Orthopaedic surgeons who replace knees need the saw guide held against the bone at the planned angle while they cut. A medical device maker that sells and services its machines in hospitals wants a knee surgery robotic arm cart: a six-axis arm on a wheeled cart with a touchscreen, about 300 a year. Staff roll it to the operating table, park it firmly and cover it with a sterile drape. The surgeon also leads the tool by hand, so the machine must sense force at the tool, and a tracking camera must be able to locate the arm. The tool must be electrically insulated from the arm. Everything is wiped with disinfectant. Service engineers must reach the electrical units without taking the arm off.

The maker machines, welds, assembles and tests; its suppliers cover metal casting and forging, plastics, sheet metal, gears, coatings, printing, electronics and cable sets.

| Subject | Target or limit |
|---|---|
| Payload | 2 kg, centred within 100 mm of the tool face |
| Sawing force | 30 N sideways, 150 mm straight out from the tool face, 30 s at a time |
| Reach | arm flange 800 mm from the first axis, 900 to 1,200 mm above the floor, pointing outward or down |
| Guide position | repeats within 0.5 mm |
| Cart body, screen apart | 1,250 × 700 mm |
| Mass | 380 kg |
| Parking | within 10 s; no rocking on a floor uneven by 2 mm |
| Push when parked | 200 N at 1,200 mm height, arm stretched |
| Clearance when rolling | 20 mm |
| No power | arm freed, cart rollable in 2 minutes, 50 N by hand |
| Push handle | 500 N |
| Supply | 230 V, 2,300 W |
| Interfaces | flange ISO 9409-1-31.5-4-M5; 22 inch screen, VESA 100 |
| Safety | IEC 60601-1 |
| Cost | €60,000 each; €300,000 tooling |

---

**What the knee asks of the arm**

With the flange 800 mm out, 900 mm high and pointing down, the wrist centre lies 195 mm below a shoulder at 1,165 mm: √(800² + 195²) = 823 mm away. An upper arm of 400 and a forearm of 450 give 850 mm, and 920 mm to the flange.

The worst load comes with the arm stretched level. With estimated link masses, the shoulder carries (11×0.20 + 7.5×0.40 + 5×0.65 + 2×0.85 + 1.1×0.97 + 2×1.09) × 9.81 = 131 N·m. Sawing adds 30 N × 1.14 m = 34 N·m.

**Where the arm stands, and what the cart stands on**

| Choice | Taken | Rejected |
|---|---|---|
| Arm's place | at the nose: the skirt ends 231 mm ahead of axis 1, leaving 569 of the 800 mm | mid-cart: about 570 mm of cart lies ahead, leaving 230 |
| Parking | three powered feet | braked casters stay soft; four fixed feet rock |
| Foot drive | one motor, two shafts and a chain | three motors need three controls kept in step |
| Wrist drives | worms, motors in the forearm | two more hollow drives: 1.6 kg each at 850 mm, 27 N·m at the shoulder against about 10 |
| Arm links | sand castings | billet wastes most of its metal; die-casting tools would eat the tooling budget |

**Feet that lift 320 kg**

One foot stands under the nose and two at the stern, 500 mm apart and 633 mm behind it. Cams with 14 mm throw move the pistons 28 mm: 4 lifts the wheels, 24 is clearance when rolling. On a floor uneven by 2 mm the wheels stay about 1.3 mm clear.

The load starts 4 mm before dead centre, where the lever is 9.8 mm. Lifting takes 3,140 N × 9.8 mm = 31 N·m, cam friction 0.15 × 3,140 N × 40 mm = 19, and the return springs 3: about 53 N·m. The worm gear motor gives 60 rated and 80 peak; at the 380 kg limit it would need 62. At 4 rpm the half turn takes 7.5 s. The cams rest at dead centre and the worm locks itself, so there is no brake.

A hand wheel behind the right door turns the same motor through a 4:1 step-up gearbox and a flexible shaft. With 750:1 in the motor, 23 turns put the cart on its wheels.

The base plate is 20 mm steel. Its roughly 80 kg keep the centre of mass low, as do the transformer and battery unit on it. Eight 50 × 50 × 3 posts carry a 20 mm top plate, to which the arm's foot is bolted.

**Six axes: torque needed and given**

| Axis | Needed, N·m | Rated / peak, N·m | Drive |
|---|---|---|---|
| 1 | 34 | 150 / 330 | 750 W, cycloidal 89:1 |
| 2 | 131, sawing 166 | 150 / 330 | the same |
| 3 | 41, sawing 63 | 63 / 140 | 400 W, 79:1 |
| 4 | 6, sawing 15 | 22 / 50 | 200 W, 50:1 |
| 5 | 6, sawing 15 | 7.5 / 20 | 200 W, worm 50:1 |
| 6 | 2 | 5 / 6 | 200 W, worm and bevels |

Axes 2 and 5 pass their rating, and axis 3 reaches it, only in 30 s bursts. The shoulder's brake holds 2.8 × 89 = 249 N·m before friction helps. Crossed roller bearings carry the links on axes 1 to 4; their life under the tilting load is still to be confirmed with the supplier. Eight M5 screws on a 65 mm circle hold each large output by friction: 8 × 10.5 kN × 0.15 × 32.5 mm = 410 N·m, above the reducer's 330. Under the heads, though, that preload presses on the cast A356 with 10,500 / 33 = 318 MPa, more than its yield strength of about 200. Hardened washers 10 mm wide would bring this to about 190; they aren't in the model yet, and the friction isn't assured without them. The forearm hangs on a 12 mm web, at an estimated 27 MPa under 63 N·m.

At 20 N·m the pitch worm pushes with 20 / 0.03125 = 640 N. The bearing at the worm's tip takes this into the fork one way and a threaded sleeve the other, so a motor can be changed without disturbing the mesh. Duplex worms are shimmed to 0.01 mm of play, which is 0.01 × 330 / 31.25 = 0.11 mm at the tracking frame's end.

**From flange to sterile tool**

An adapter, a six-axis force sensor, a phenolic ring and a stainless tool interface follow the flange. The ring is 19 mm thick between its faces, and no screw passes from one side to the other. Two unequal pins let a tool seat one way round only; two captive thumb screws hold it. The tracking frame carries a star of reflectors, by which the camera locates the arm; the saw guide, a separate instrument, then takes its place.

**Pieces, materials and processes at 300 a year**

| Family | Material | Process, and what it asks |
|---|---|---|
| Frame | S235 | laser, saw, weld; threads in the 20 mm plates |
| Links, fork, push handle | A356 | sand cast with draft, milled at the joints |
| Body covers, doors, deck, skirt | ABS V0, 4 mm | formed and routed; cheap tools for large faces |
| Arm caps, shroud, nose cap, hatch | PC-ABS V0, 2 to 3 mm | moulded; drafted notches for screws |
| Deck grips, connector pad, belly cover, star | PA12 | printed; no tool |
| Drive housings, wrist covers | 6061-T6 | turned, with the bearing seats |
| Rotor shafts, flange, wheel centres | 42CrMo4 | turned; flange ground |
| Cams, pistons | C45 | machined and ground |
| Stern panel, plug plate, screen carrier | 5052-H32 | laser; panel bent |
| Tool interface, base and frame | stainless 316 | turned, milled, laser; base and frame welded |

Reducers, motors, bearings, worm sets, sensor, casters, controller and screen are bought. At this volume their development would cost more than their margin.

**A screen that stays where it is put**

Two links of 280 and 260 mm carry the screen. The overhang loads the first pivot with about 56 N·m. On the 10.1 mm core of an M12 shoulder screw that is 550 MPa, so this pivot has a 25 mm pin in a bronze bush: 56,000 / 1,534 = 37 MPa. Disc springs give the friction.

**Cables through the joints**

Motor bundles run through hollow shafts with tubes of 19, 14 and 12 mm bore, and end in keyed plugs. On the arm, only the force sensor's cable hangs outside, in a loop. An isolation transformer feeds everything. The stop button acts through a safety relay; the computer and encoders stay alive on the battery unit.

**Building and servicing it**

The frame is welded and painted, then takes transformer, casters, feet and electrical units. Each joint drive is built on the bench. Base and shoulder go on as one group, then deck and covers, then upper arm, elbow, forearm, wrist and tool. Screen and doors come last. Doors, side covers and stern panel come off with deck and arm in place; the controller slides out to the right and the battery unit to the stern.

**Check against the brief**

| Target | Verdict |
|---|---|
| Payload, sawing force | within the drives' peak torques; motor heating over the 30 s, bearing life and deflection to be tested |
| Reach | met: 823 of 850 mm at the worst point |
| 0.5 mm | to be tested; pitch mesh play gives 0.11 |
| Size | met: 1,136 × 642 mm, casters swung out, tray closed |
| Mass | about 320 kg; to be weighed |
| Parking | met: 7.5 s, three feet |
| 200 N push | to be tested; estimate 260 N |
| Clearance | met: 24 mm |
| No power | cart to be tested: 23 turns at an estimated 40 N set it on its wheels, 94 raise the feet fully; arm missed: a selector and button free one brake at a time from the battery unit, but the stretched arm then drops, and holding it up at the flange takes 131 / 0.92 = 142 N, not 50. Before release the battery unit must also feed the drives, through the safety relay, at creeping speed, so that the motors carry the arm while it is led by hand. For when the controller is dead, the button must cut the freed motor off from its driver and short its windings, so that the arm sinks slowly. The switch-over to the battery unit, the power, of which it has 1,000 − 3 × 230 = 310 VA to spare, and the sinking speed have to be worked out and tested |
| Handle, 500 N | met: 500 × 396 / 4 = 49,500 N·mm gives under 20 MPa in the bar, and cast A356 yields above 100; pressed down, the bar pulls each of its four M8 screws with 500 × 105 / 10 / 4 = 1.3 kN, against a preload of over 10 |
| 2,300 W | to be tested: if all peaks coincided, 7.4 + 3 A would be 2.39 kVA, more than the transformer's 10 A breaker is rated for. The controller is therefore set to hold the drives' input to 6 A: (6 + 3) × 230 = 2.07 kVA, which leaves 230 W for recharging the battery and for the losses in its unit and the transformer, but slows the fastest moves |
| Flange, VESA 100 | met |
| IEC 60601-1, insulation | to be tested |
| Disinfectant, drape | to be tested: some disinfectants crack PC-ABS under stress, so the hospitals' agents must be listed and tried on the screwed-down caps; the drape must be tried over the arm and the sensor's cable loop |
| Cost, tooling | not costed; sand castings, formed covers and bought gearing serve it |

Weak spots that stay open: the sensor adapter would touch fork or belly cover in the last few degrees of axis 5, so the controller must stop short. Axis 6's motor has to turn whenever axis 5 moves. At full speed the large motors turn at 6,500 / 60 = 108 Hz, near an estimated shoulder resonance at 98 Hz; surgical speeds stay far below, but the resonance has to be measured and the controller's top speed set clear of it.

The model below does not yet have three changes required before release: the hardened washers under the heads of the large outputs' screws, the battery unit's feed to the drives, and the button's cut-off and shorting of the freed motor's windings.

design.py (build123d, millimetres) builds the pieces and their assembly, and ends with product, the parts list, where each made piece names the folder of its shop programs. Its other words: bodies: what moves as one, the first standing still; joins: how the copies of a body hold; joints: a tree, each at 0 in the pose drawn; stops: copies that meet at the end of a range; couples: gears, screws, belts and cables; followers: pushed along until they touch; springs: their two ends; cables: drawn only; order: each copy with the way it comes from, and how far; show: about six seconds of the product at work; yearly: how many are made in a year; spec: the ratings, loads, sizes and flows of such a product; drives: what moves each axis; tools: tool points with their payload. Part 1 of 6:

FILE: design.py
import math
from collections import defaultdict, namedtuple
from contextlib import contextmanager
from functools import cache

from build123d import *


# ---------------------------------------------------------------- axes
AXIS2_Z = 1165
BASE_HEIGHT, UPPER_ARM, SIDE_OFFSET, FOREARM, FLANGE = 375, 400, 20, 450, 70
POSE = (14, 32, 75, 83, -71, -68)
LIMITS = ((-180, 180), (-127.5, 127.5), (-152.5, 152.5), (-270, 270), (-122.5, 132.5), (-270, 270))
SPEEDS = (435, 385, 500, 995, 1065, 1445)

# ---------------------------------------------------------------- standard sizes
PITCH = {2: 0.4, 2.5: 0.45, 3: 0.5, 4: 0.7, 5: 0.8, 6: 1, 8: 1.25, 10: 1.5, 12: 1.75}
CORE = {2: 1.6, 2.5: 2.05, 3: 2.5, 4: 3.3, 5: 4.2, 6: 5, 8: 6.8, 10: 8.5, 12: 10.2}
CLEAR = {2: 2.4, 2.5: 2.9, 3: 3.4, 4: 4.5, 5: 5.5, 6: 6.6, 8: 9, 10: 11, 12: 13.5}
HEAD = {2: 3.8, 2.5: 4.5, 3: 5.5, 4: 7, 5: 8.5, 6: 10, 8: 13, 10: 16, 12: 18}  # ISO 4762
KEY = {2: 1.5, 2.5: 2, 3: 2.5, 4: 3, 5: 4, 6: 5, 8: 6, 10: 8, 12: 10}
FIT, PRESS, SEAT = 0.04, 0.04, 0.01  # a pilot's clearance, a press fit's interference, and that of a bearing's ring
BUSH_OVER = 0.05  # a bronze bush is sold with its bore so much over size; pressing it in closes the bore by 0.03 to 0.04
POINT = 0.3  # height of a 118 degree drill point, in diameters
LOW = (Align.CENTER, Align.CENTER, Align.MIN)
HIGH = (Align.CENTER, Align.CENTER, Align.MAX)

# A hole runs from its place along -z. thread: its tapped depth; flat: a flat bottom; sink: a countersink's diameter; pitch: that of a fine thread.
Drilling = namedtuple("Drilling", "place d depth tap thread flat sink ream pitch", defaults=(0, 0, False, 0, False, 0))


def sin(degrees):
    return math.sin(math.radians(degrees))


def cos(degrees):
    return math.cos(math.radians(degrees))


def tan(degrees):
    return math.tan(math.radians(degrees))


def facing(at, normal):
    """A place whose z points along the normal."""
    return Plane(origin=at, z_dir=normal).location


def circle_of(pitch_d, count, first=0, z=0, on=Location()):
    """Places on a bolt circle."""
    return [on * Pos(pitch_d / 2 * cos(first + 360 * k / count), pitch_d / 2 * sin(first + 360 * k / count), z) for k in range(count)]


def corners(length, width, z=0, on=Location()):
    return [on * Pos(x * length / 2, y * width / 2, z) for x in (-1, 1) for y in (-1, 1)]


def raised(places, height):
    return [place * Pos(0, 0, height) for place in places]


def reversed_at(places, depth):
    """The same holes, seen from the face that lies so much deeper."""
    return [place * Pos(0, 0, -depth) * Rot(180, 0, 0) for place in places]


def tapped(places, size, thread):
    return [Drilling(place, CORE[size], thread + 3 * PITCH[size], size, thread) for place in places]


def tapped_through(places, size, depth):
    return [Drilling(place, CORE[size], depth + 2 * PITCH[size], size, depth + 2 * PITCH[size]) for place in places]


def plain(places, d, depth, **more):
    return [Drilling(place, d, depth, **more) for place in places]


def counterbored(places, size, depth, head_depth):
    return plain(places, HEAD[size] + 1, head_depth, flat=True) + plain(places, CLEAR[size], depth)


def countersunk(places, size, depth):
    return plain(places, CLEAR[size], depth, sink=round(2.24 * size + 0.1, 1))


@cache
def drill_body(d, depth, tap, thread, flat, sink):
    mouth = [(tap / 2, 0), (tap / 2, -thread), (d / 2, -thread)] if tap else [(sink / 2, 0), (d / 2, (d - sink) / 2)] if sink else [(d / 2, 0)]
    foot = [(d / 2, -depth)] * (depth > thread) + [(0, -depth - (0 if flat else POINT * d))]
    return Solid.revolve(Face(Wire.make_polygon([(r, 0, z) for r, z in [(0, 1), (mouth[0][0], 1), *mouth[not sink:], *foot]])), 360, Axis.Z)


def drill(holes):
    """Cuts the holes in the part that is being built."""
    add([h.place * drill_body(*h[1:7]) for h in holes], mode=Mode.SUBTRACT)


def threads_of(holes):
    """The tapped holes of a bought part."""
    return [{"male": False, "d": h.tap, "pitch": PITCH[h.tap], "from": list(h.place.position), "to": list((h.place * Pos(0, 0, -h.thread)).position)} for h in holes if h.tap]


def broken(profile):
    """A turned outline (diameter, z, and a chamfer if there is one) as points (radius, z)."""
    points, out = [Vector(p[0] / 2, p[1]) for p in profile], []
    for k, p in enumerate(profile):
        ways = [(points[(k + side) % len(points)] - points[k]).normalized() for side in (-1, 1)]
        out += [points[k] + way * p[2] for way in ways] if len(p) > 2 else [points[k]]
    return [(p.X, p.Y) for p in out]


def half_section(profile, on=Location()):
    """The face that is revolved about z to give a turned piece."""
    return on * Face(Wire.make_polygon([(r, 0, z) for r, z in broken(profile)]))


def turn(profile, on=Location(), mode=Mode.ADD):
    """Revolves a turned outline about the z of a place, in the part that is being built."""
    return revolve(half_section(profile, on), Axis(on), mode=mode)


def turned(profile, holes=()):
    with BuildPart() as piece:
        turn(profile)
        if holes:
            drill(holes)
    return piece.part


def ring(bore, outside, low, high):
    return [(bore, low), (outside, low), (outside, high), (bore, high)]


def block(x, y, z, mode=Mode.ADD, on=Location()):
    """A box between limits, in the part that is being built."""
    return add(on * Solid.make_box(x[1] - x[0], y[1] - y[0], z[1] - z[0], Plane((x[0], y[0], z[0]))), mode=mode)


def section_at(plane, points, radius=0):
    with BuildSketch(plane) as outline:
        Polygon(*points, align=None)
        if radius:
            fillet(outline.vertices(), radius)
    return outline.sketch


def hollowed(outside, room):
    """A moulding: what the cavity forms, less what the core takes."""
    with BuildPart() as moulding:
        add(outside)
        add(room, mode=Mode.SUBTRACT)
    return moulding.part


def ease(t):
    t = min(max(t, 0), 1)
    return t * t * (3 - 2 * t)


def read_off(table, at):
    """A value between the rows of a table, which rise."""
    if at <= table[0][0]:
        return table[0][1]
    for (a, u), (b, v) in zip(table, table[1:]):
        if at <= b:
            return u + (v - u) * (at - a) / (b - a)
    return table[-1][1]


def steps(first, last, count):
    return [first + (last - first) * k / count for k in range(count + 1)]


def smooth(points, count=60):
    """Points along a spline through the given ones."""
    curve = Edge.make_spline([Vector(*p) for p in points])
    return [(p.X, p.Y) for p in curve.positions(steps(0, 1, count))]


# ================================================================ cart: covers
SEAM = 2
COVER_WALL, MOULDED_WALL = 4, 3
STRETCH = 6  # sections in one stretch of a cover's loft
DECK_Z, STERN_DECK_Z, DECK_EDGE_R, DECK_FRONT = 950, 842, 17, 6
DECK_DRAFT = 2  # the deck's walls lean in, to come off the forming tool
DECK_STEP = (-372, -588)  # where the deck's slope begins and ends
COVER_LOW, SKIRT_LOW, SKIRT_TOP = 158, 130, 205
LAP = 5  # the side covers step in and reach up under the deck
STERN_X, STERN_STEP = -795, (515, 585)
# Half of the body's plan, from the nose to the stern corner
PLAN = [(162, 0), (160, 45), (150, 96), (128, 145), (92, 180), (50, 198), (-25, 219), (-130, 240), (-247, 254), (-360, 261), (-480, 264), (-620, 265), (-720, 265), (-765, 260), (-792, 241), (-822, 210)]
FLARE = [(-800, 38), (-500, 36), (-250, 31), (-100, 31), (50, 37), (128, 50), (162, 60)]  # x, and how far the foot of the body stands out
# Lines of the side view (x, z)
DOOR_TOP = [(48, 821), (-100, 825), (-235, 827), (-290, 811), (-332, 778), (-400, 706), (-450, 650), (-468, 612)]
DOOR_FOOT = [(-452, 575), (-400, 540), (-300, 497), (-200, 462), (-100, 432), (0, 410), (60, 402)]
CREASE = [(48, 846), (-100, 850), (-235, 852), (-305, 836), (-380, 785), (-460, 702), (-520, 630), (-540, 580), (-515, 535), (-430, 478), (-300, 418), (-150, 362), (0, 320), (100, 300), (170, 296)]
DECK_SEAM = [(-830, 795), (-770, 784), (-700, 776), (-600, 775), (-545, 785), (-450, 832), (-370, 873), (-310, 883), (-150, 875), (10, 867)]
LIP = [(2, 893), (-25, 892), (-70, 884), (-150, 883), (-215, 888), (-260, 902), (-310, 909), (-370, 899), (-450, 858), (-545, 816), (-610, 810), (-700, 812), (-770, 810)]
DOOR_SKEW = 5  # a door's own y is square to the middle of its face
NOSE_SEAM = [(60, 402), (98, 352), (132, 292), (149, 215), (152, COVER_LOW)]
STERN_CREASE = [(-800, STERN_STEP[0]), (-420, 365)]
DOOR_SCOOP, DOOR_SCOOP_R, DOOR_SCOOP_DEPTH = ((-372, 762), (-444, 692)), 30, 11  # room for the fingers behind the door
GRIP_X, GRIP_D, GRIP_SEAM, SCOOP_WIDE, SCOOP_DEEP, SCOOP_END = (-226, -22), 31, 0.8, 78, 56, 52
GRIP_LAND, GRIP_GLUE = 24, 0.25  # the middle of a grip's ends is sealed to the deck
GRIP_BOLT_X, GRIP_SPAN, GRIP_ROD, GRIP_SPACER = (-233, -13), 222, 250, (8.4, 16, 34)  # an M8 tie rod runs through each grip and two spacers, between two posts of the frame
HATCH_WIDE, HATCH_Z, HATCH_PROUD, HATCH_R, HATCH_GAP = 164, (540, 792), 8, 420, 0.2
HATCH_WINDOW = (110, 570, 750)  # width, bottom and top of the opening behind the hatch
ARM_HOLE, SHROUD_D, SHOULDER_FOOT = 186, 236, AXIS2_Z - 183
SCREEN_POST_X, STOP_AT = -416, (-322, -105)


@cache
def plan_line():
    return Edge.make_spline([Vector(*p) for p in PLAN], tangents=[Vector(0, 1), Vector(-0.7, -0.7)])


@cache
def plan_at(run):
    """Point and outward normal of the plan, so far along it from the nose; the right side counts negative."""
    line, side = plan_line(), math.copysign(1, run)
    point, way = line.position_at(abs(run) / line.length), line.tangent_at(abs(run) / line.length)
    return Vector(point.X, side * point.Y), Vector(way.Y, -side * way.X)


@cache
def plan_table():
    return [(plan_at(run)[0].X, run) for run in steps(plan_line().length, 0, 400)]


def run_at(x):
    return read_off(plan_table(), x)


@cache
def side_lines():
    """The door's edge and the crease, both carried on round the nose, and the deck's seam."""
    door = smooth(DOOR_TOP + DOOR_FOOT, 90)
    return [(300, door[0][1]), *door, (300, door[-1][1])], [(300, CREASE[0][1]), *smooth(CREASE, 70), (300, CREASE[-1][1])], smooth(DECK_SEAM)


def depth_in(line, x, z):
    """How far a point lies inside a line that is open toward the nose; negative outside."""
    nearest, inside = math.inf, False
    for (ax, az), (bx, bz) in zip(line, line[1:]):
        t = min(max(((x - ax) * (bx - ax) + (z - az) * (bz - az)) / ((bx - ax) ** 2 + (bz - az) ** 2), 0), 1)
        nearest = min(nearest, math.hypot(x - ax - t * (bx - ax), z - az - t * (bz - az)))
        inside ^= (az > z) != (bz > z) and ax + (z - az) * (bx - ax) / (bz - az) < x
    return nearest if inside else -nearest


@cache
def bulge(x, z):
    """How far the skin stands out from the plan: the crowned flank, less the hollow at the stern and the door's recess."""
    door, crease, seam = side_lines()
    height = min(max((z - SKIRT_TOP) / (read_off(seam, x) - SKIRT_TOP), 0), 1)
    hollow = 0.72 * ease((STERN_CREASE[1][0] - x) / 360) * ease((z - read_off(STERN_CREASE, x)) / (STERN_STEP[1] - STERN_STEP[0]))
    flank = (read_off(FLARE, x) + LAP) * (1 - height**3) * (1 - hollow) - LAP
    out, within = -depth_in(door, x, z), depth_in(crease, x, z)
    band = 0 if out <= 0 else 1 if within <= 0 else out / (out + within)
    scoop = DOOR_SCOOP_DEPTH * ease(1 - abs(depth_in(DOOR_SCOOP, x, z)) / DOOR_SCOOP_R)
    return flank * (band + ease(band)) / 2 - scoop


def skin_point(run, z):
    point, normal = plan_at(run)
    return point + normal * bulge(round(point.X, 3), z) + Vector(0, 0, z)


def door_point(run, z):
    return plan_at(run)[0] + Vector(0, 0, z)


def on_skin(x, z, side=1, depth=0, point=skin_point):
    """A place on a cover, or so deep under its face, with z pointing out."""
    run = side * run_at(x)
    along = point(run + 3, z) - point(run - 3, z)
    return facing(point(run, z), (along.Y, -along.X, 0)) * Pos(0, 0, -depth)


def skin(rows, first, last):
    """A shell, lofted through rows of points on its outer face; first and last are the normals of the end sections."""
    marks = [0]
    for a, b in zip(rows[0], rows[0][1:]):
        marks.append(marks[-1] + (b - a).length)
    sections = []
    for i, row in enumerate(rows):
        inner = []
        for j, point in enumerate(row):
            across = row[min(j + 1, len(row) - 1)] - row[max(j - 1, 0)]
            along = first if i == 0 else last if i == len(rows) - 1 else rows[i + 1][j] - rows[i - 1][j]
            inner.append(point - along.cross(across).normalized() * COVER_WALL)
        curves = [Edge.make_spline(points, parameters=marks) for points in (row, inner)]
        sections.append(Wire([curves[0], Edge.make_line(row[-1], inner[-1]), curves[1], Edge.make_line(inner[0], row[0])]))
    stretches = [Shell.make_loft(sections[k:k + STRETCH + 1]) for k in range(0, len(rows) - 1, STRETCH)]
    return Solid(Shell([Face(sections[0]), Face(sections[-1]), *(face for stretch in stretches for face in stretch.faces())])).fix()


def body_skin(runs, heights, point=skin_point):
    ends = [Vector(0, 0, 1).cross(plan_at(run)[1]) for run in (runs[0], runs[-1])]
    return skin([[point(run, z) for z in heights] for run in runs], *ends)


@cache
def side_skin():
    return body_skin(steps(100, plan_line().length - 8, 104), steps(130, 940, 81))


@cache
def door_skin():
    return Rot(0, 0, DOOR_SKEW) * body_skin(steps(run_at(95), run_at(-505), 24), steps(370, 860, 4), door_point)


@cache
def nose_skin():
    return body_skin(steps(-run_at(5), run_at(5), 44), steps(120, 840, 48), lambda run, z: skin_point(run, min(z, 790)) + Vector(0, 0, max(z - 790, 0)))


def side_view(*runs):
    """An outline in the side view. Each run of points is a spline; straight lines join the runs."""
    runs = [[Vector(x, 0, z) for x, z in run] for run in runs]
    edges = []
    for run, following in zip(runs, runs[1:] + runs[:1]):
        edges += [Edge.make_spline(run)] if len(run) > 1 else []
        edges += [Edge.make_line(run[-1], following[0])] if run[-1] != following[0] else []
    return Face(Wire(edges))


def moved(points, dx=0, dz=0):
    return [(x + dx, z + dz) for x, z in points]


def side_outline():
    stern = [skin_point(run_at(STERN_X + 3), z) for z in steps(LIP[-1][1], COVER_LOW, 12)]
    return side_view(NOSE_SEAM[::-1], (DOOR_TOP + DOOR_FOOT)[::-1], [(DOOR_TOP[0][0], DOOR_TOP[0][1] + SEAM)], [(6, 867), (3, 871.5), (2, 877)], LIP, [(p.X, p.Z) for p in stern])


def door_outline():
    edge = Edge.make_spline([Vector(x, 0, z) for x, z in DOOR_TOP + DOOR_FOOT])
    inside = [edge.position_at(t) + edge.tangent_at(t).cross(Vector(0, 1, 0)) * (SEAM + 1) for t in steps(0, 1, 40)]
    return side_view([(p.X * cos(DOOR_SKEW) - plan_at(run_at(p.X))[0].Y * sin(DOOR_SKEW), p.Z) for p in inside])


def nose_outline():
    top = DOOR_TOP[0]
    return side_view([(top[0] + 2 * SEAM, top[1])], moved(NOSE_SEAM, dx=2 * SEAM), [(300, COVER_LOW)], [(300, top[1])])


def deck_outline():
    return side_view([(STERN_X, read_off(side_lines()[2], STERN_X)), *DECK_SEAM[1:-1], (DECK_FRONT, DECK_SEAM[-1][1])], [(DECK_FRONT, 1000)], [(STERN_X, 1000)])


def ramp(v, blend):
    """Nothing below zero and v above it, rounded over the blend."""
    return 0 if v < -blend else v if v > blend else (v + blend) ** 2 / (4 * blend)


def deck_height(x):
    return DECK_Z - (DECK_Z - STERN_DECK_Z) / (DECK_STEP[0] - DECK_STEP[1]) * (ramp(DECK_STEP[0] - x, 24) - ramp(DECK_STEP[1] - x, 24))


def deck_corner(x):
    """Where the deck's left wall would meet its top."""
    top = deck_height(x)
    point, normal = plan_at(run_at(x))
    return Vector(x, point.Y + (0.8 - (top - read_off(side_lines()[2], x)) * tan(DECK_DRAFT)) / normal.Y, top)


def deck_point(x, across):
    """A point of the deck's left half. across runs square to the edge's bisector: below 0 down the wall, above 0 over the top."""
    corner, root2 = deck_corner(x), math.sqrt(2)
    out = -abs(across) if abs(across) > DECK_EDGE_R / root2 else math.sqrt(DECK_EDGE_R**2 - across**2) - DECK_EDGE_R * root2
    low, high = -SCOOP_DEEP / root2, SCOOP_WIDE / root2
    t = (across - low) / (high - low)
    floor = low - (high + low) * t - 40 * t * (1 - t)
    floor += 74 * (1 - ease((x - GRIP_X[0] + 22) / (SCOOP_END + 14)) * ease((GRIP_X[1] + 22 - x) / (SCOOP_END + 14)))
    out -= ramp(out - floor, 9)
    y, z = (out - across) / root2, (out + across) / root2
    return corner + Vector(0, y - z * tan(DECK_DRAFT), z)


@cache
def deck_skin():
    rows = []
    for x in [*steps(24, -264, 64), *steps(-270, -300, 4), *steps(-310, -730, 35), *steps(-739, -757, 2), *steps(-764, -806, 8)]:
        corner = deck_corner(x)
        wall, top = (corner.Z - 745) / math.sqrt(2), corner.Y / math.sqrt(2)
        half = [deck_point(x, a) for a in [*steps(-wall, -56, 4)[:-1], *steps(-56, 72, 32), *steps(72, top, 8)[1:]]]
        rows.append(half + [Vector(p.X, -p.Y, p.Z) for p in half[-2::-1]])
    return skin(rows, Vector(-1, 0, 0), Vector(-1, 0, 0))


# Screws of the covers, x and z on the skin; the skirt, the deck or the hatch hides them
FOOT_SCREWS = [(x, 171) for x in (0, -200, -480, -720)]
LIP_RESTS = [(-60, 874), (-300, 896), (-690, 802)]  # a side cover's lip slides up between the deck and three brackets
NOSE_SCREWS = [(152, 171), (161, 778)]
DOOR_LATCH = (-345, 545)
HATCH_SCREWS = [facing((PLAN[0][0], 0, z), (1, 0, 0)) for z in (558, 762)]
DECK_POSTS = [(-75, y * 75) for y in (-1, 1)]
TRAY_POSTS = [(x, y * 187) for x in (-628, -745) for y in (-1, 1)]
COLLAR_POSTS = [(76, y * 148) for y in (-1, 1)]
COLUMN_D = 56
COVER_SCREW = (5, 12)  # the formed covers hang on countersunk shoulder screws, M4: the shoulder's diameter, and the whole length


def skin_places(points, side, depth=0, point=skin_point):
    return [on_skin(x, z, side, depth, point) for x, z in points]


def cover_screw_holes(places):
    return [hole._replace(d=COVER_SCREW[0] + 0.5) for hole in countersunk(places, 4, COVER_WALL + 1)]


def side_cover_holes(side):
    return cover_screw_holes(skin_places(FOOT_SCREWS, side))


def door_holes(side):
    return cover_screw_holes([Rot(0, 0, side * DOOR_SKEW) * on_skin(*DOOR_LATCH, side, 0, door_point)])


def nose_holes():
    return [hole for side in (-1, 1) for hole in cover_screw_holes(skin_places(NOSE_SCREWS, side))] + plain(HATCH_SCREWS, 2.6, COVER_WALL + 1)


def grip_axis(side):
    """z runs along a grip's tie rod from its rear post to the nose, and y up."""
    rear, front = (Vector(at.X, side * (at.Y - DECK_EDGE_R), at.Z - DECK_EDGE_R) for at in map(deck_corner, GRIP_BOLT_X))
    return Plane(rear, x_dir=Vector(0, 0, 1).cross(front - rear), z_dir=front - rear).location


def deck_holes():
    spacers = [grip_axis(side) * Pos(0, 0, z) for side in (-1, 1) for z in (GRIP_SPACER[2], GRIP_SPAN - 10)]
    return (cover_screw_holes([Pos(x, y, DECK_Z) for x, y in DECK_POSTS]) + plain([Pos(x, y, STERN_DECK_Z) for x, y in TRAY_POSTS], CLEAR[5], COVER_WALL + 1)
            + plain([Pos(*STOP_AT, DECK_Z)], 22.5, COVER_WALL + 1) + plain(spacers, GRIP_SPACER[1] + 1, 24))


def handed(part, side):
    return part if side > 0 else mirror(part, Plane.XZ)


@cache
def make_side_cover(side=1):
    if side < 0:
        return handed(make_side_cover(), side)
    with BuildPart() as cover:
        add(side_skin())
        extrude(side_outline(), 400, dir=(0, 1, 0), mode=Mode.INTERSECT)
        drill(side_cover_holes(1))
    return cover.part


@cache
def make_door(side=1):
    if side < 0:
        return handed(make_door(), side)
    with BuildPart() as door:
        add(door_skin())
        extrude(door_outline(), 400, dir=(0, 1, 0), mode=Mode.INTERSECT)
        drill(door_holes(1))
    return door.part


def hatch_window():
    wide, low, high = HATCH_WINDOW
    with BuildSketch(Plane.YZ) as window:
        with Locations((0, (low + high) / 2)):
            RectangleRounded(wide, high - low, 15)
    return window.sketch


@cache
def make_nose_cover():
    with BuildPart() as cover:
        add(nose_skin())
        extrude(nose_outline(), 400, dir=(0, 1, 0), both=True, mode=Mode.INTERSECT)
        extrude(hatch_window(), 300, mode=Mode.SUBTRACT)
        drill(nose_holes())
    return cover.part


@cache
def make_deck():
    with BuildPart() as deck:
        add(deck_skin())
        extrude(deck_outline(), 400, dir=(0, 1, 0), both=True, mode=Mode.INTERSECT)
        with Locations((0, 0, DECK_Z)):
            Cylinder(ARM_HOLE / 2, 40, mode=Mode.SUBTRACT)
        with Locations((SCREEN_POST_X, 0, DECK_Z)):
            Cylinder(COLUMN_D / 2 + 8, 150, mode=Mode.SUBTRACT)
        drill(deck_holes())
    return deck.part


def plan_face(runs, z, out, closing):
    """A level face inside the plan, or so far outside it."""
    points = [plan_at(run)[0] + plan_at(run)[1] * out + Vector(0, 0, z) for run in runs]
    corner = [points[-1], *(Vector(x, y, z) for x, y in closing), points[0]]
    return Face(Wire([Edge.make_spline(points), *(Edge.make_line(a, b) for a, b in zip(corner, corner[1:]))]))


# Closed-cell sponge tape, squeezed by a third, seals the shroud to the arm's base, its halves to each other, and the deck to the nose cap; it is drawn free
SPONGE, THIN_SPONGE, SPONGE_WIDE, SHROUD_NECK, SHROUD_JOINT, SHROUD_HIGH = 4, 3, 5, 178.4, 1.8, SHOULDER_FOOT - 3 - DECK_Z
# A strap inside each joint, with a flush screw in each half, holds the shroud shut against the sponge: 33 N a screw, 4 MPa on its hole
SHROUD_SLOPE, STRAP, STRAP_SCREWS, STRAP_DEEP, STRAP_SINK = ((209, 8.5), (196, SHROUD_HIGH - 13)), (24, 8, 3), 14, 3.2, 0.2


def shroud_profiles():
    """Its outside and its room."""
    high = SHROUD_HIGH
    return ([(0, 0), (SHROUD_D, 0), (SHROUD_D, 1.8), (216, 3), *SHROUD_SLOPE, (187, high), (SHROUD_NECK, high), (SHROUD_NECK - 0.1, high - 2.5), (0, high - 2.5)],
            [(0, -1), (214, -1), (212.5, 2), (204.5, 7.5), (191.5, high - 14), (183.5, high - 2.4), (0, high - 2.4)])


def strap_place(side):
    """The middle of the shroud's slope at a joint; z points out of the wall."""
    low, high = (Vector(0, side * d / 2, z) for d, z in SHROUD_SLOPE)
    return Plane((low + high) / 2, x_dir=(-side, 0, 0), z_dir=Vector(-side, 0, 0).cross(high - low)).location


def strap_screws(x):
    return [Pos(x * STRAP_SCREWS / 2, 0, 0) * strap_place(side) * Pos(0, 0, -STRAP_SINK) for side in (-1, 1)]


def strap_pad(side):
    """It gives the strap a flat face on the inside of the cone."""
    low, high = ((strap_place(side) * Pos(0, way * (STRAP[1] + 1) / 2, -STRAP_DEEP)).position for way in (-1, 1))
    outline = [(low.Y, low.Z), (high.Y, high.Z), (high.Y - side * 0.2, high.Z + 4), (low.Y + side * 4, high.Z + 4), (low.Y + side * 4, low.Z)]
    return extrude(section_at(Plane.YZ, outline), STRAP[0], both=True, mode=Mode.PRIVATE)


def shroud_holes():
    return countersunk(strap_screws(-1), 3, STRAP_DEEP + 1)


def shroud_bodies():
    """Half of the cone that rises from the deck to the shoulder, and hides the deck's screws."""
    bodies = []
    for profile in shroud_profiles():
        with BuildPart() as body:
            turn(profile)
            split(bisect_by=Plane((-SHROUD_JOINT / 2, 0, 0), z_dir=(-1, 0, -tan(0.5))))
        bodies.append(body.part)
    return bodies[0], bodies[1] - strap_pad(-1) - strap_pad(1)


@cache
def make_base_seal():
    return turned(ring(BASE_D + 0.2, BASE_D + 0.2 + 2 * SPONGE, SHROUD_HIGH - SPONGE_WIDE, SHROUD_HIGH))


@cache
def make_shroud_seal():
    with BuildPart() as seal:
        for profile, mode in zip(shroud_profiles(), (Mode.ADD, Mode.SUBTRACT)):
            extrude(half_section(profile), THIN_SPONGE / 2, both=True, mode=mode)
        block((0, BASE_D / 2 + SPONGE + 0.2), (-2, 2), (0, 30), Mode.SUBTRACT)
    return seal.part


@cache
def make_deck_seal():
    """It lies on the deck's front edge, from the arm's hole out and down round the corner."""
    with BuildPart() as seal:
        with BuildSketch(Plane.YZ.offset(-SPONGE / 2)):
            with BuildLine() as middle:
                top, wall = DECK_Z - SPONGE_WIDE / 2, deck_corner(DECK_FRONT).Y - SPONGE_WIDE / 2
                FilletPolyline((ARM_HOLE / 2, top), (wall, top), (wall + 18 * tan(DECK_DRAFT), top - 18), radius=DECK_EDGE_R - SPONGE_WIDE / 2)
            trace(middle.line, SPONGE_WIDE)
        extrude(amount=SPONGE)
    return seal.part


@cache
def make_shroud():
    with BuildPart() as shroud:
        add(hollowed(*shroud_bodies()))
        drill(shroud_holes())
    return shroud.part


def strap_outline():
    with BuildSketch() as outline:
        RectangleRounded(*STRAP[:2], 2)
    return outline.sketch


def strap_holes():
    return tapped_through([Pos(x * STRAP_SCREWS / 2, 0, STRAP[2]) for x in (-1, 1)], 3, STRAP[2])


@cache
def make_shroud_strap():
    with BuildPart() as strap:
        extrude(strap_outline(), STRAP[2])
        drill(strap_holes())
    return strap.part


def nose_cap_body(wall):
    runs, low = steps(-run_at(-40), run_at(-40), 24), DOOR_TOP[0][1] - 10
    with BuildPart() as body:
        loft([plan_face(runs, z, out - wall, []) for z, out in ((low, 3), (DECK_Z - wall, -2.5))], ruled=True)
        fillet(body.edges().group_by(Axis.Z)[-1].filter_by(GeomType.LINE, reverse=True), DECK_EDGE_R - wall)
        split(bisect_by=Plane((7.5, 0, DECK_SEAM[-1][1] + 2), z_dir=(1, 0, -tan(1))))
    return body.part


def over_nose_seam():
    """All that lies above the nose cap's lower edge."""
    (x, z), knee = DOOR_TOP[0], DECK_SEAM[-1][1] + 2
    return extrude(side_view(*([point] for point in ((x + 4, z + SEAM), (300, z + SEAM), (300, 1000), (-100, 1000), (-100, knee), (7.5, knee)))), 400, dir=(0, 1, 0), both=True, mode=Mode.PRIVATE)


def nose_cap_bodies():
    with BuildPart() as outside:
        add(nose_cap_body(0))
        turn([(0, DECK_Z - 6), (ARM_HOLE, DECK_Z - 6), (ARM_HOLE + 0.4, DECK_Z + 1), (0, DECK_Z + 1)], mode=Mode.SUBTRACT)
        drill(plain([Pos(x, y, DECK_Z) for x, y in COLLAR_POSTS], CLEAR[5], MOULDED_WALL + 1))
    return outside.part, nose_cap_body(MOULDED_WALL)


@cache
def make_nose_cap():
    return hollowed(*nose_cap_bodies()) & over_nose_seam()


def behind_hatch(proud):
    """All that lies behind a face that stands so far off the nose."""
    return extrude(plan_face(steps(-150, 150, 12), HATCH_Z[0] - 50, proud, [(60, 140), (60, -140)]), HATCH_Z[1] - HATCH_Z[0] + 100, dir=(0, 0, 1), mode=Mode.PRIVATE)


def hatch_body(wall):
    low, high = HATCH_Z
    with BuildPart() as body:
        for x, less in ((140, wall), (175, wall + 1)):
            with BuildSketch(Plane.YZ.offset(x)):
                with Locations((0, (low + high) / 2)):
                    RectangleRounded(HATCH_WIDE - 2 * less, high - low - 2 * less, 14 - less)
        loft()
        with Locations((PLAN[0][0] + HATCH_PROUD - HATCH_R, 0, low - 10)):
            Cylinder(HATCH_R - wall, high - low + 20, rotation=(0, 0, 180), align=LOW, mode=Mode.INTERSECT)
    return body.part


def hatch_bodies():
    with BuildPart() as room:
        add(hatch_body(MOULDED_WALL))
        for place in HATCH_SCREWS:
            turn([(0, HATCH_GAP), (6, HATCH_GAP), (6.3, 6), (0, 6)], place, Mode.SUBTRACT)
            turn([(0, -1), (1.8, -1), (1.7, 6), (0, 6)], place)
    return hatch_body(0), room.part


@cache
def make_hatch():
    return hollowed(*hatch_bodies()) - behind_hatch(HATCH_GAP)


@cache
def make_grip(side=1):
    """A bar in the deck's edge, between the ends of the scoop."""
    if side < 0:
        return handed(make_grip(), side)
    middle = sum(GRIP_X) / 2
    path = Edge.make_three_point_arc(*(deck_corner(x) - Vector(0, DECK_EDGE_R, DECK_EDGE_R) for x in (GRIP_X[0] - 30, middle, GRIP_X[1] + 24)))
    with BuildPart() as grip:
        for d, gap in ((GRIP_D, GRIP_SEAM), (GRIP_LAND, GRIP_GLUE)):
            bar = sweep(Face(Wire.make_circle(d / 2, Plane(path @ 0, z_dir=path % 0))), path, mode=Mode.PRIVATE)
            add((bar - Pos(0, gap, gap) * deck_skin()).solids().sort_by(SortBy.VOLUME)[-1])
        bore, seat, long = GRIP_SPACER[0], GRIP_SPACER[1] + 0.3, GRIP_SPACER[2]
        turn([(0, 0), (seat, 0), (seat, long), (bore, long), (bore, GRIP_SPAN - long), (seat, GRIP_SPAN - long), (seat, GRIP_SPAN), (0, GRIP_SPAN)], grip_axis(1), Mode.SUBTRACT)
    return grip.part


SKIRT_GAP, SKIRT_R, SKIRT_STERN, SKIRT_LUGS = 9, 16, -838, (-180, -460)
SKIRT_SLEEVE = (5.3, 8, 14, 1)  # a flanged sleeve takes each screw's preload past the plastic: bore, diameter, and the flange's diameter and thickness


def skirt_face(z, inset):
    half = []
    for run in steps(0, run_at(-785), 22):
        point, normal = plan_at(run)
        half.append(point + normal * (read_off(FLARE, point.X) + SKIRT_GAP - inset) + Vector(0, 0, z))
    half.append(Vector(SKIRT_STERN + inset, 235, z))
    line = Edge.make_spline([Vector(p.X, -p.Y, z) for p in half[:0:-1]] + half, tangents=[Vector(0, -1), Vector(0, -1)], scale=False)
    return Face(Wire([line, Edge.make_line(line @ 1, line @ 0)]))


def skirt_body(wall, top=SKIRT_TOP):
    """It leans in toward the floor, and curls under."""
    lean, radius = tan(3), SKIRT_R - wall
    levels = [(SKIRT_LOW + SKIRT_R - radius * cos(angle), wall + radius * (1 - sin(angle))) for angle in steps(0, 90, 5)] + [(top, wall)]
    return loft([skirt_face(z, inset + (SKIRT_TOP - max(z, SKIRT_LOW + SKIRT_R)) * lean) for z, inset in levels], ruled=True, mode=Mode.PRIVATE)


def skirt_lugs(side):
    return [Pos(x, side * (plan_at(run_at(x))[0].Y), SKIRT_LOW) for x in SKIRT_LUGS]


def skirt_opening():
    """What is cut from the floor: all but a rim, which widens to a lug at each screw."""
    half = []
    for run in steps(0, run_at(-770), 70):
        point, normal = plan_at(run)
        lug = sum(30 * ease((80 - abs(point.X - x)) / 60) for x in SKIRT_LUGS)
        half.append(point + normal * (read_off(FLARE, point.X) + SKIRT_GAP - SKIRT_R - 11 - lug) + Vector(0, 0, SKIRT_LOW))
    half.append(Vector(SKIRT_STERN + SKIRT_R + 11, 235, SKIRT_LOW))
    line = Edge.make_spline([Vector(p.X, -p.Y, p.Z) for p in half[:0:-1]] + half, tangents=[Vector(0, -1), Vector(0, -1)], scale=False)
    return Face(Wire([line, Edge.make_line(line @ 1, line @ 0)]))


def skirt_holes(side):
    return plain(reversed_at(skirt_lugs(side), 0), SKIRT_SLEEVE[1] + 0.5, COVER_WALL + 1)


@cache
def make_skirt_sleeve():
    bore, d, flange, thick = SKIRT_SLEEVE
    return turned([(bore, -thick), (flange, -thick), (flange, 0), (d, 0), (d, COVER_WALL), (bore, COVER_WALL)])


@cache
def make_skirt(side=1):
    if side < 0:
        return handed(make_skirt(), side)
    with BuildPart() as skirt:
        add(skirt_body(0))
        add(skirt_body(COVER_WALL, SKIRT_TOP + 5), mode=Mode.SUBTRACT)
        extrude(skirt_opening(), 10, both=True, mode=Mode.SUBTRACT)
        block((-900, 300), (-400, SEAM / 2), (100, 300), Mode.SUBTRACT)
        drill(skirt_holes(1))
    return skirt.part


COLLAR_WIDE, COLLAR_THICK, COLLAR_PEGS = 18, 6, [(36, y * 168) for y in (-1, 1)]


def collar_outline():
    half = [(133, 0), (129, 60), (111, 112), (76, 148), COLLAR_PEGS[1]]
    with BuildSketch() as outline:
        with BuildLine() as line:
            Spline([(x, -y) for x, y in half[:0:-1]] + half)
        trace(line.line, COLLAR_WIDE)
        with Locations(*COLLAR_PEGS):
            Circle(14)
    return outline.sketch


def collar_holes():
    return countersunk([Pos(x, y, COLLAR_THICK) for x, y in COLLAR_POSTS], 5, COLLAR_THICK + 1) + countersunk(reversed_at([Pos(x, y) for x, y in COLLAR_PEGS], 0), 6, COLLAR_THICK + 1)


@cache
def make_collar():
    with BuildPart() as collar:
        extrude(collar_outline(), COLLAR_THICK)
        drill(collar_holes())
    return collar.part


PEG_HIGH = 38


def peg_profile():
    return [(0, 0), (22, 0, 0.4), (22, PEG_HIGH - 9), (25, PEG_HIGH - 8), (25, PEG_HIGH, 1.5), (0, PEG_HIGH)]


def peg_holes():
    return tapped([Rot(180, 0, 0)], 6, 13) + tapped([Pos(0, 0, PEG_HIGH)], 6, 9)


@cache
def make_peg():
    return turned(peg_profile(), peg_holes())


# ---------------------------------------------------------------- stern: panel, handle, cable hooks, tray
PANEL_T, PANEL_X, PANEL_LOW_X, PANEL_TOP = 3, -788, -812, STERN_DECK_Z - COVER_WALL - 2  # its outer face
PANEL_HALF = [(COVER_LOW + 2, 259), (400, 259), (STERN_STEP[0], 248), (STERN_STEP[1], 232), (760, 229), (810, 229), (PANEL_TOP, 214)]  # z, half width
PANEL_BEND = math.degrees(math.atan((PANEL_X - PANEL_LOW_X) / (STERN_STEP[1] - STERN_STEP[0])))
FANS, FAN_WIDE, FAN_SCREWS, INLET_SCREWS = [(y * 75, 690) for y in (-1, 1)], 120, 105, 70
INLET, PANEL_EARTH, STERN_SOCKETS = (-120, 250), (-185, 250), [(60, 250), (130, 250)]  # mains; the panel's earth; foot pedal and camera stand
STERN_SWITCHES = {"Brake selector": (-60, 608), "Release button": (0, 608), "Feet button": (60, 608), "Power switch": (150, 608)}  # the first three free the arm and the cart without the controller
HOOKS, HOOK_SCREWS = [(y * 195, 470) for y in (-1, 1)], 50
HOOK_T, HOOK_R, HOOK_WIDE, HOOK_STRIP = 5, 7.5, 32, (40, 35, 170)  # half the foot, how far the arm stands off, its end
PANEL_SCREWS, HANDLE_SCREWS = [(y * 150, 171) for y in (-1, 1)], [(y * across, 780) for y in (-1, 1) for across in (150, 175)]
HANDLE_END, HANDLE_BAR, HANDLE_PAD = -905, 27, 14


def on_panel(y, z, depth=0):
    """A place on the panel's outer face; its own x runs to the cart's right and its y up."""
    return Plane((PANEL_LOW_X if z < STERN_STEP[0] else PANEL_X, y, z), x_dir=(0, -1, 0), z_dir=(-1, 0, 0)).location * Pos(0, 0, -depth)


def panel_openings():
    """Vent slots and cut-outs (y, z, width, height), and round holes (y, z, diameter)."""
    slots = [(y, z + 11 * k, 2 * round(math.sqrt(56**2 - (11 * k) ** 2)), 6) for y, z in FANS for k in range(-4, 5)]
    slots += [(y, 320 + 12 * k, 110, 6) for y in (-65, 65) for k in range(9)] + [(*INLET, 56, 32)]
    holes = [(y + a * FAN_SCREWS / 2, z + b * FAN_SCREWS / 2, CLEAR[4]) for y, z in FANS for a in (-1, 1) for b in (-1, 1)]
    holes += [(y, z + a * HOOK_SCREWS / 2, 4.5) for y, z in HOOKS for a in (-1, 1)] + [(y, z, 22.5) for y, z in (*STERN_SOCKETS, *STERN_SWITCHES.values())] + [(*PANEL_EARTH, CLEAR[5])]
    return slots, holes + [(y, z, CLEAR[4]) for y, z in PANEL_SCREWS] + [(y, z, CLEAR[8]) for y, z in HANDLE_SCREWS]


def panel_tapped():
    return tapped_through([on_panel(INLET[0] + y * INLET_SCREWS / 2, INLET[1]) for y in (-1, 1)], 3, PANEL_T)


@cache
def make_stern_panel():
    slots, holes = panel_openings()
    with BuildPart() as panel:
        with BuildSketch(Plane.XZ) as section:
            outer = [(PANEL_LOW_X, PANEL_HALF[0][0]), (PANEL_LOW_X, STERN_STEP[0]), (PANEL_X, STERN_STEP[1]), (PANEL_X, PANEL_TOP)]
            shift = PANEL_T * tan(PANEL_BEND / 2)
            Polygon(*outer, *((x + PANEL_T, z - shift * (k in (1, 2))) for k, (x, z) in enumerate(outer[::-1])), align=None)
            for x, z, radius in ((*outer[1], 2), (*outer[2], 1), (outer[1][0] + PANEL_T, outer[1][1] - shift, 1), (outer[2][0] + PANEL_T, outer[2][1] - shift, 2)):
                fillet(section.vertices().sort_by_distance((x, z, 0))[0], radius * PANEL_T)
        extrude(amount=300, both=True)
        with BuildSketch(Plane.YZ.offset(-900)):
            Polygon(*((y, z) for z, y in PANEL_HALF), *((-y, z) for z, y in PANEL_HALF[::-1]), align=None)
            for y, z, wide, high in slots:
                with Locations((y, z)):
                    RectangleRounded(wide, high, 2, mode=Mode.SUBTRACT)
            for y, z, d in holes:
                with Locations((y, z)):
                    Circle(d / 2, mode=Mode.SUBTRACT)
        extrude(amount=200, mode=Mode.INTERSECT)
        drill(panel_tapped())
    return panel.part


def handle_body(stock=0):
    """It carries the deck's walls on round the stern; two pads reach down to the frame. Its walls lean in from the parting."""
    root, parting = STERN_X - 1.5, STERN_DECK_Z - HANDLE_BAR + 3
    half = [(root, 238), (-870, 226), (HANDLE_END + 8, 205), (HANDLE_END, 110)]
    with BuildSketch(Plane.XY.offset(parting)) as plan:
        Polygon(*half, *((x, -y) for x, y in half[::-1]), align=None)
        fillet([v for v in plan.vertices() if v.X < root - 1], 30)
        with Locations(((root + 40 + HANDLE_END + HANDLE_BAR + 4) / 2, 0)):
            RectangleRounded(root + 40 - HANDLE_END - HANDLE_BAR - 4, 396, 22, mode=Mode.SUBTRACT)
    with BuildPart() as handle:
        extrude(plan.sketch, STERN_DECK_Z - parting, dir=(0, 0, 1), taper=2)
        fillet([e for e in handle.edges().group_by(Axis.Z)[-1] if e.center().X < root - 3], 9)
        extrude(plan.sketch, 35, dir=(0, 0, -1), taper=2)
        under = [(root + 1, 788), (-872, parting - 5), (HANDLE_END - 1, parting - 3), (HANDLE_END - 1, 700), (root + 1, 700)]
        extrude(section_at(Plane.XZ, under), 300, both=True, mode=Mode.SUBTRACT)
        for side in (-1, 1):
            with BuildSketch(Plane.XY.offset(parting)) as pad:
                with Locations((PANEL_X + (stock - HANDLE_PAD) / 2, side * 178)):
                    RectangleRounded(HANDLE_PAD + stock, 84, 1.5 + stock / 2 if stock else 3)
            extrude(pad.sketch, 12, dir=(0, 0, 1), taper=1.1)
            extrude(pad.sketch, 52, dir=(0, 0, -1), taper=1.1)
    return handle.part


def handle_holes():
    return plain([on_panel(y, z) * Rot(180, 0, 0) for y, z in HANDLE_SCREWS], CLEAR[8], HANDLE_PAD + 1)


def handle_spot_faces():
    return plain([on_panel(y, z, -HANDLE_PAD) for y, z in HANDLE_SCREWS], 17, 2, flat=True)


@cache
def make_handle():
    with BuildPart() as handle:
        add(handle_body(4))
        block((PANEL_X, PANEL_X + 10), (-250, 250), (700, 900), Mode.SUBTRACT)
        drill(handle_holes() + handle_spot_faces())
    return handle.part


def hook_holes():
    return tapped_through([Pos(0, y * HOOK_SCREWS / 2, HOOK_T) for y in (-1, 1)], 4, HOOK_T)


@cache
def make_cable_hook():
    """A strip with two bends: a foot on the panel, and an arm that stands off it."""
    foot, off, end = HOOK_STRIP
    with BuildPart() as hook:
        with BuildSketch(Plane.YZ) as side:
            Polygon((-foot, 0), (foot + HOOK_T, 0), (foot + HOOK_T, off), (end, off), (end, off + HOOK_T), (foot, off + HOOK_T), (foot, HOOK_T), (-foot, HOOK_T), align=None)
            for corner, more in (((foot, HOOK_T), 0), ((foot + HOOK_T, off), 0), ((foot + HOOK_T, 0), HOOK_T), ((foot, off + HOOK_T), HOOK_T)):
                fillet(side.vertices().sort_by_distance((*corner, 0))[0], HOOK_R + more)
        extrude(amount=HOOK_WIDE / 2, both=True)
        fillet(hook.edges().filter_by(Axis.Z).group_by(Axis.Y)[-1], HOOK_WIDE / 2 - 2)
        drill(hook_holes())
    return hook.part


TRAY_X, TRAY_HALF, TRAY_Z, TRAY_TRAVEL = (-833, -520), 222, (STERN_DECK_Z + 4, 897), 120
RAIL_X, RAIL_Y, RAIL_Z, RUNNER_X = (-785, -614), 198, STERN_DECK_Z + 20, (-800, -620)


def tray_body(wall):
    """It reaches below the tray's edge."""
    with BuildPart() as body:
        with BuildSketch(Plane.XY.offset(TRAY_Z[0] - 10)):
            with Locations((sum(TRAY_X) / 2, 0)):
                RectangleRounded(TRAY_X[1] - TRAY_X[0] + 2 - 2 * wall, 2 * (TRAY_HALF + 1 - wall), 27 - wall)
        extrude(amount=TRAY_Z[1] - TRAY_Z[0] + 10 - wall, taper=5)
        fillet(body.edges().group_by(Axis.Z)[-1], 9 - wall)
    return body.part


def tray_edge():
    """In the side view: level, then up along the deck's slope."""
    knee, end = DECK_STEP[1] - 14, TRAY_X[1] + 20
    return [(TRAY_X[0] - 20, TRAY_Z[0]), (knee, TRAY_Z[0]), (end, TRAY_Z[0] + 0.48 * (end - knee))]


@cache
def make_tray():
    with BuildPart() as tray:
        add(hollowed(tray_body(0), tray_body(COVER_WALL)))
        extrude(section_at(Plane.XZ, [*tray_edge(), (TRAY_X[1] + 20, 800), (TRAY_X[0] - 20, 800)]), 300, both=True, mode=Mode.SUBTRACT)
    return tray.part

@cache
def make_tray_rail(side):
    with BuildPart() as rail:
        block(RAIL_X, (RAIL_Y - 18, RAIL_Y), (STERN_DECK_Z, STERN_DECK_Z + 2))
        block(RAIL_X, (RAIL_Y, RAIL_Y + 3), (STERN_DECK_Z, RAIL_Z + 14))
        block((RAIL_X[0] + 8, RAIL_X[0] + 8 + TRAY_TRAVEL + 36), (RAIL_Y - 1, RAIL_Y + 4), (RAIL_Z - 5, RAIL_Z + 5), Mode.SUBTRACT)
        drill(plain([Pos(x, y, STERN_DECK_Z + 2) for x, y in TRAY_POSTS if y > 0], CLEAR[5], 3))
    return handed(rail.part, side)


@cache
def make_tray_runner(side):
    carriage = (RAIL_X[0] + 8 + TRAY_TRAVEL, RAIL_X[0] + 8 + TRAY_TRAVEL + 36)
    with BuildPart() as runner:
        block(RUNNER_X, (RAIL_Y + 3.1, RAIL_Y + 10), (RAIL_Z - 10, RAIL_Z + 10))
        block(carriage, (RAIL_Y - 1, RAIL_Y + 4), (RAIL_Z - 4.95, RAIL_Z + 4.95))
        block(carriage, (RAIL_Y - 2.1, RAIL_Y - 0.1), (RAIL_Z - 8, RAIL_Z + 8))
        block(RUNNER_X, (RAIL_Y + 4, RAIL_Y + 6), (RAIL_Z, TRAY_Z[1] - COVER_WALL))
        block(RUNNER_X, (RAIL_Y - 4, RAIL_Y + 6), (TRAY_Z[1] - COVER_WALL - 2, TRAY_Z[1] - COVER_WALL))
    return handed(runner.part, side)


# ================================================================ cart: frame, casters, feet and electrical units
PLATE_T, BASE_PLATE_Z, TOP_PLATE_Z = 20, 160, AXIS2_Z - BASE_HEIGHT - 20
BAY = (BASE_PLATE_Z + PLATE_T, TOP_PLATE_Z)
POST, POST_WALL = 50, 3
POSTS = [(x, y * across) for x, across in ((25, 150), (-150, 170), (-345, 205), (-750, 200)) for y in (-1, 1)]
CASTERS = [(x, y * across) for x, across in ((100, 128), (-680, 210)) for y in (-1, 1)]
WHEEL_D, CASTER_TRAIL, CASTER_TURN = 125, 42, (20, 0, 180, 170)
CASTER_LIFT = 4  # the feet are down, and have lifted the wheels off the floor
CHAIN_LINKS, CHAIN_PITCH, SPROCKET_TEETH = 158, 9.525, 25
CHAIN_SPAN = round((CHAIN_LINKS - SPROCKET_TEETH) / 2 * CHAIN_PITCH, 1)
# Three feet stand on any floor without rocking: one under the nose and two at the stern, each with about a third of the weight
NOSE_FOOT, SHAFT_Z, SHAFT_D = 97, 266, 20
FOOT_ROWS = {"Front cam shaft": (NOSE_FOOT, (0,)), "Rear cam shaft": (NOSE_FOOT - CHAIN_SPAN, (-250, 250))}  # x, and each foot's y
FEET = [(x, y) for x, row in FOOT_ROWS.values() for y in row]
CAM_D, CAM_THROW, CAM_WIDE, PISTON_D, BUSH_D, BUSH_LONG = 60, 14, 16, 20, 25, 60
PAD_THICK, PISTON_FOOT, PAD_STUD, LOCK_NUT_T = 8, 16, 26, 4  # each pad is set once, for the wheels' lift, and a nut locks it
HOUSING, HOUSING_SLOT, HOUSING_FLOOR, HOUSING_SCREWS = (64, 70, 106), 40, 12, (50, 26)
SHAFT_BUSH, END_PLAY, SPROCKET_D, SPROCKET_HUB, GEAR_MOTOR_Y = (25, 15), 0.5, 79, 24, -75
CHAIN_Y = HOUSING[1] / 2 + END_PLAY + SPROCKET_HUB  # the hubs of sprocket and cam locate the front shaft, on both sides of its housing's cheek
SHELVES, SHELF_T, SHELF_X, SHELF_HALF = (380, 660), 5, (-725, -370), 235
BOARD_PANEL_X, BOARD_PANEL_T, BOARD_PANEL = -320, 5, (430, 340, 735)  # its width, foot and top
TRANSFORMER, TRANSFORMER_D, TRANSFORMER_HIGH = (-255, -75), 205, 108
BRACKET_T, BRACKET_WIDE, BRACKET_FOOT = 4, 30, 42
COVER_GAP = 0.05

# Boxes with a mounting flange: name in the trade, size, place (z out of what carries it), screw, grams, finish
Unit = namedtuple("Unit", "bought size place screw grams finish")


def on_board_panel(y, z):
    return Plane((BOARD_PANEL_X + BOARD_PANEL_T, y, z), x_dir=(0, 1, 0), z_dir=(1, 0, 0)).location


UNITS = {
    "Controller": Unit("six-axis servo controller, 19 inch, with a 230 V 1.7 kVA drive input with adjustable current limit and a 230 V 150 W logic input, safe torque off, enabling input and brake outputs", (300, 445, 258), Pos(-547, 0, SHELVES[0] + SHELF_T), 5, 31000, "light grey paint"),
    "Computer": Unit("medical computer 230 V 250 W with force sensor interface", (280, 330, 88), Pos(-547, 0, SHELVES[1] + SHELF_T), 5, 6500, "black paint"),
    "Battery unit": Unit("uninterruptible supply 230 V 1000 VA with battery, protection, remote on/off input and data port", (260, 120, 165), Pos(-650, 0, BAY[0]) * Rot(0, 0, 90), 5, 11500, "black paint"),
    "Power supply": Unit("power supply 230 V to 24 V 240 W", (110, 125, 65), on_board_panel(-105, 650), 4, 1000, "aluminium"),
    "Safety relay": Unit("two-channel safety relay 24 V with a direct 24 V 6 A output, delayed outputs and drive contactor 16 A", (70, 100, 90), on_board_panel(40, 650), 4, 650, "yellow plastic"),
    "Network switch": Unit("network switch 24 V 5 W, five ports", (40, 110, 80), on_board_panel(140, 650), 4, 350, "dark grey paint"),
    "Mains filter": Unit("medical mains filter 250 V 16 A", (90, 60, 45), on_board_panel(-120, 420), 4, 450, "aluminium"),
}
FOOT_BOARD, FOOT_BOARD_AT, BOARD_T, BOARD_SPACER = (100, 70), on_board_panel(90, 480), 1.6, 6


def unit_screws(unit, height=0):
    long, wide, _ = unit.size
    return [Pos(x * (long / 2 + 9), y * wide * 0.33, height) for x in (-1, 1) for y in ((-1, 1) if unit.grams > 2000 else (x,))]


def unit_holes(names, thickness, into=Location()):
    return [hole for name in names for hole in tapped_through([into.inverse() * UNITS[name].place * at for at in unit_screws(UNITS[name])], UNITS[name].screw, thickness)]


@cache
def make_unit(name):
    unit = UNITS[name]
    long, wide, high = unit.size
    with BuildPart() as box:
        Box(long, wide, high, align=LOW)
        fillet(box.edges().group_by(Axis.Z)[-1], 2)
        Box(long + 34, wide, 2, align=LOW)
        with Locations(*((long * k / 12, 0, high) for k in range(-4, 5))):
            Box(long / 30, wide * 0.6, 3, mode=Mode.SUBTRACT)
        drill(plain(unit_screws(unit, 2), CLEAR[unit.screw], 3))
    return box.part


def flat_place(place):
    """A place on the skin as a point and an angle in the plan."""
    way = Plane(place).z_dir
    return Location((place.position.X, place.position.Y), math.degrees(math.atan2(way.Y, way.X)))


def edge_places(points, z):
    """Where screws through the covers meet a plate's edge."""
    return [Pos(0, 0, -z) * place for side in (-1, 1) for place in skin_places(points, side, COVER_WALL + COVER_GAP)]


def plate_outline(z, out, stern, lugs, last):
    """The plan at that height, with a lug that reaches each screw of the covers."""
    half = [plan_at(run)[0] + plan_at(run)[1] * out(plan_at(run)[0].X) for run in steps(0, run_at(last), 20)]
    with BuildSketch() as outline:
        with BuildLine():
            edge = Spline([(p.X, -p.Y) for p in half[:0:-1]] + [(p.X, p.Y) for p in half])
            Polyline(edge @ 1, (stern, half[-1].Y - 28), (stern, 28 - half[-1].Y), edge @ 0)
        make_face()
        with Locations([flat_place(place) for place in edge_places(lugs, z)]):
            Circle(16, align=(Align.MAX, Align.CENTER))
    return outline.sketch


def base_plate_outline():
    with BuildSketch() as outline:
        add(plate_outline(BASE_PLATE_Z, lambda x: read_off(FLARE, x) - COVER_WALL - 3, PANEL_LOW_X + PANEL_T, FOOT_SCREWS + NOSE_SCREWS[:1], -765))
    return outline.sketch


def gear_motor_screws(z):
    return corners(104, 30, z, Pos(NOSE_FOOT, GEAR_MOTOR_Y))


def base_plate_holes():
    top = PLATE_T
    return (plain([Pos(x, y, top) for x, y in CASTERS], CLEAR[12], top + 1) + plain([Pos(x, y, top) for x, y in FEET], BUSH_D, top + 2, ream=True)
            + tapped_through([at for x, y in FEET for at in corners(*HOUSING_SCREWS, top, Pos(x, y))] + gear_motor_screws(top), 6, top)
            + tapped_through([Pos(*TRANSFORMER, top)], 10, top) + unit_holes(["Battery unit"], top, Pos(0, 0, BASE_PLATE_Z))
            + tapped(reversed_at([Pos(0, 0, -SKIRT_LOW) * at for side in (-1, 1) for at in skirt_lugs(side)], 0), 5, 13)
            + tapped(edge_places(FOOT_SCREWS + NOSE_SCREWS[:1], BASE_PLATE_Z) + [Pos(0, 0, -BASE_PLATE_Z) * on_panel(y, z, PANEL_T) for y, z in PANEL_SCREWS], 4, 14))


@cache
def make_base_plate():
    with BuildPart() as plate:
        extrude(base_plate_outline(), PLATE_T)
        drill(base_plate_holes())
    return plate.part


def top_plate_outline():
    """It roofs the mains parts: the arm's foot covers its round hole, and its window lies aft of them, under the closed deck."""
    with BuildSketch() as outline:
        add(plate_outline(TOP_PLATE_Z, lambda x: -COVER_WALL - LAP - 5, PANEL_X + PANEL_T, NOSE_SCREWS[1:], -745))
        Circle(83, mode=Mode.SUBTRACT)
        with Locations((-595, 0)):
            RectangleRounded(250, 300, 30, mode=Mode.SUBTRACT)
        with Locations([tuple((UNITS["Computer"].place * at).position)[:2] for at in unit_screws(UNITS["Computer"])[2:]]):
            Circle(8, mode=Mode.SUBTRACT)  # for the key of the computer's front screws
    return outline.sketch


def column_screws(z):
    return circle_of(36, 3, 0, z, Pos(SCREEN_POST_X, 0))


GLANDS, GLAND_THREAD, GLAND_PITCH = (STOP_AT, (-205, -68)), 12, 1.5  # for the stop button's cable and the arm's earth


def top_plate_holes():
    top = PLATE_T
    glands = [Drilling(Pos(x, y, top), GLAND_THREAD - GLAND_PITCH, top + 3, GLAND_THREAD, top + 3, pitch=GLAND_PITCH) for x, y in GLANDS]
    return (glands + tapped_through(corners(FOOT_BOLTS, FOOT_BOLTS, top), 12, top) + plain(raised(FOOT_DOWELS, top), 8, 13, ream=True) + plain(column_screws(top), CLEAR[8], top + 1)
            + tapped(edge_places(NOSE_SCREWS[1:], TOP_PLATE_Z), 4, 14) + tapped([Pos(0, 0, -TOP_PLATE_Z) * on_panel(y, z, PANEL_T) for y, z in HANDLE_SCREWS], 8, 18))


@cache
def make_top_plate():
    with BuildPart() as plate:
        extrude(top_plate_outline(), PLATE_T)
        drill(top_plate_holes())
    return plate.part


def post_holes():
    return plain([facing((0, POST / 2, 60), (0, 1, 0))], 5, POST_WALL + 1)  # a vent for welding


@cache
def make_post():
    with BuildPart() as post:
        with BuildSketch():
            RectangleRounded(POST, POST, 2 * POST_WALL)
            RectangleRounded(POST - 2 * POST_WALL, POST - 2 * POST_WALL, POST_WALL, mode=Mode.SUBTRACT)
        extrude(amount=BAY[1] - BAY[0])
        drill(post_holes())
    return post.part


def shelf_outline():
    with BuildSketch() as outline:
        with Locations((sum(SHELF_X) / 2, 0)):
            RectangleRounded(SHELF_X[1] - SHELF_X[0], 2 * SHELF_HALF, 4)
            with GridLocations(80, 1, 3, 1):
                SlotOverall(230, 36, rotation=90, mode=Mode.SUBTRACT)
        with Locations(*FEET[1:]):
            RectangleRounded(66, 56, 8, mode=Mode.SUBTRACT)  # for the rear pistons, and the key of their housings' screws
    return outline.sketch


def shelf_holes():
    return [hole for name, z in zip(("Controller", "Computer"), SHELVES) for hole in unit_holes([name], SHELF_T, Pos(0, 0, z))]


@cache
def make_shelf():
    with BuildPart() as shelf:
        extrude(shelf_outline(), SHELF_T)
        drill(shelf_holes())
    return shelf.part


BOARD_PANEL_PLACE = on_board_panel(0, 0) * Pos(0, 0, -BOARD_PANEL_T)
PANEL_UNITS = ("Power supply", "Safety relay", "Network switch", "Mains filter")
EARTH_STUDS = ((-12, 368), (25, 368))  # from the inlet, and on to the arm
PANEL_WINDOWS, PANEL_WINDOW, EDGE_TRIM = ((-20, 545), (20, 410)), (90, 44, 15), 1.5


def board_panel_outline():
    wide, low, high = BOARD_PANEL
    with BuildSketch() as outline:
        with Locations((0, (low + high) / 2)):
            RectangleRounded(wide, high - low, 4)
        with Locations(*PANEL_WINDOWS):
            RectangleRounded(*PANEL_WINDOW, mode=Mode.SUBTRACT)
    return outline.sketch


def board_screws(size, z=0, on=Location()):
    return corners(size[0] - 10, size[1] - 10, z, on)


def board_panel_holes():
    into = BOARD_PANEL_PLACE.inverse()
    return unit_holes(PANEL_UNITS, BOARD_PANEL_T, BOARD_PANEL_PLACE) + tapped_through(board_screws(FOOT_BOARD, 0, into * FOOT_BOARD_AT), 3, BOARD_PANEL_T) + tapped_through([Pos(*at, BOARD_PANEL_T) for at in EARTH_STUDS], 5, BOARD_PANEL_T)
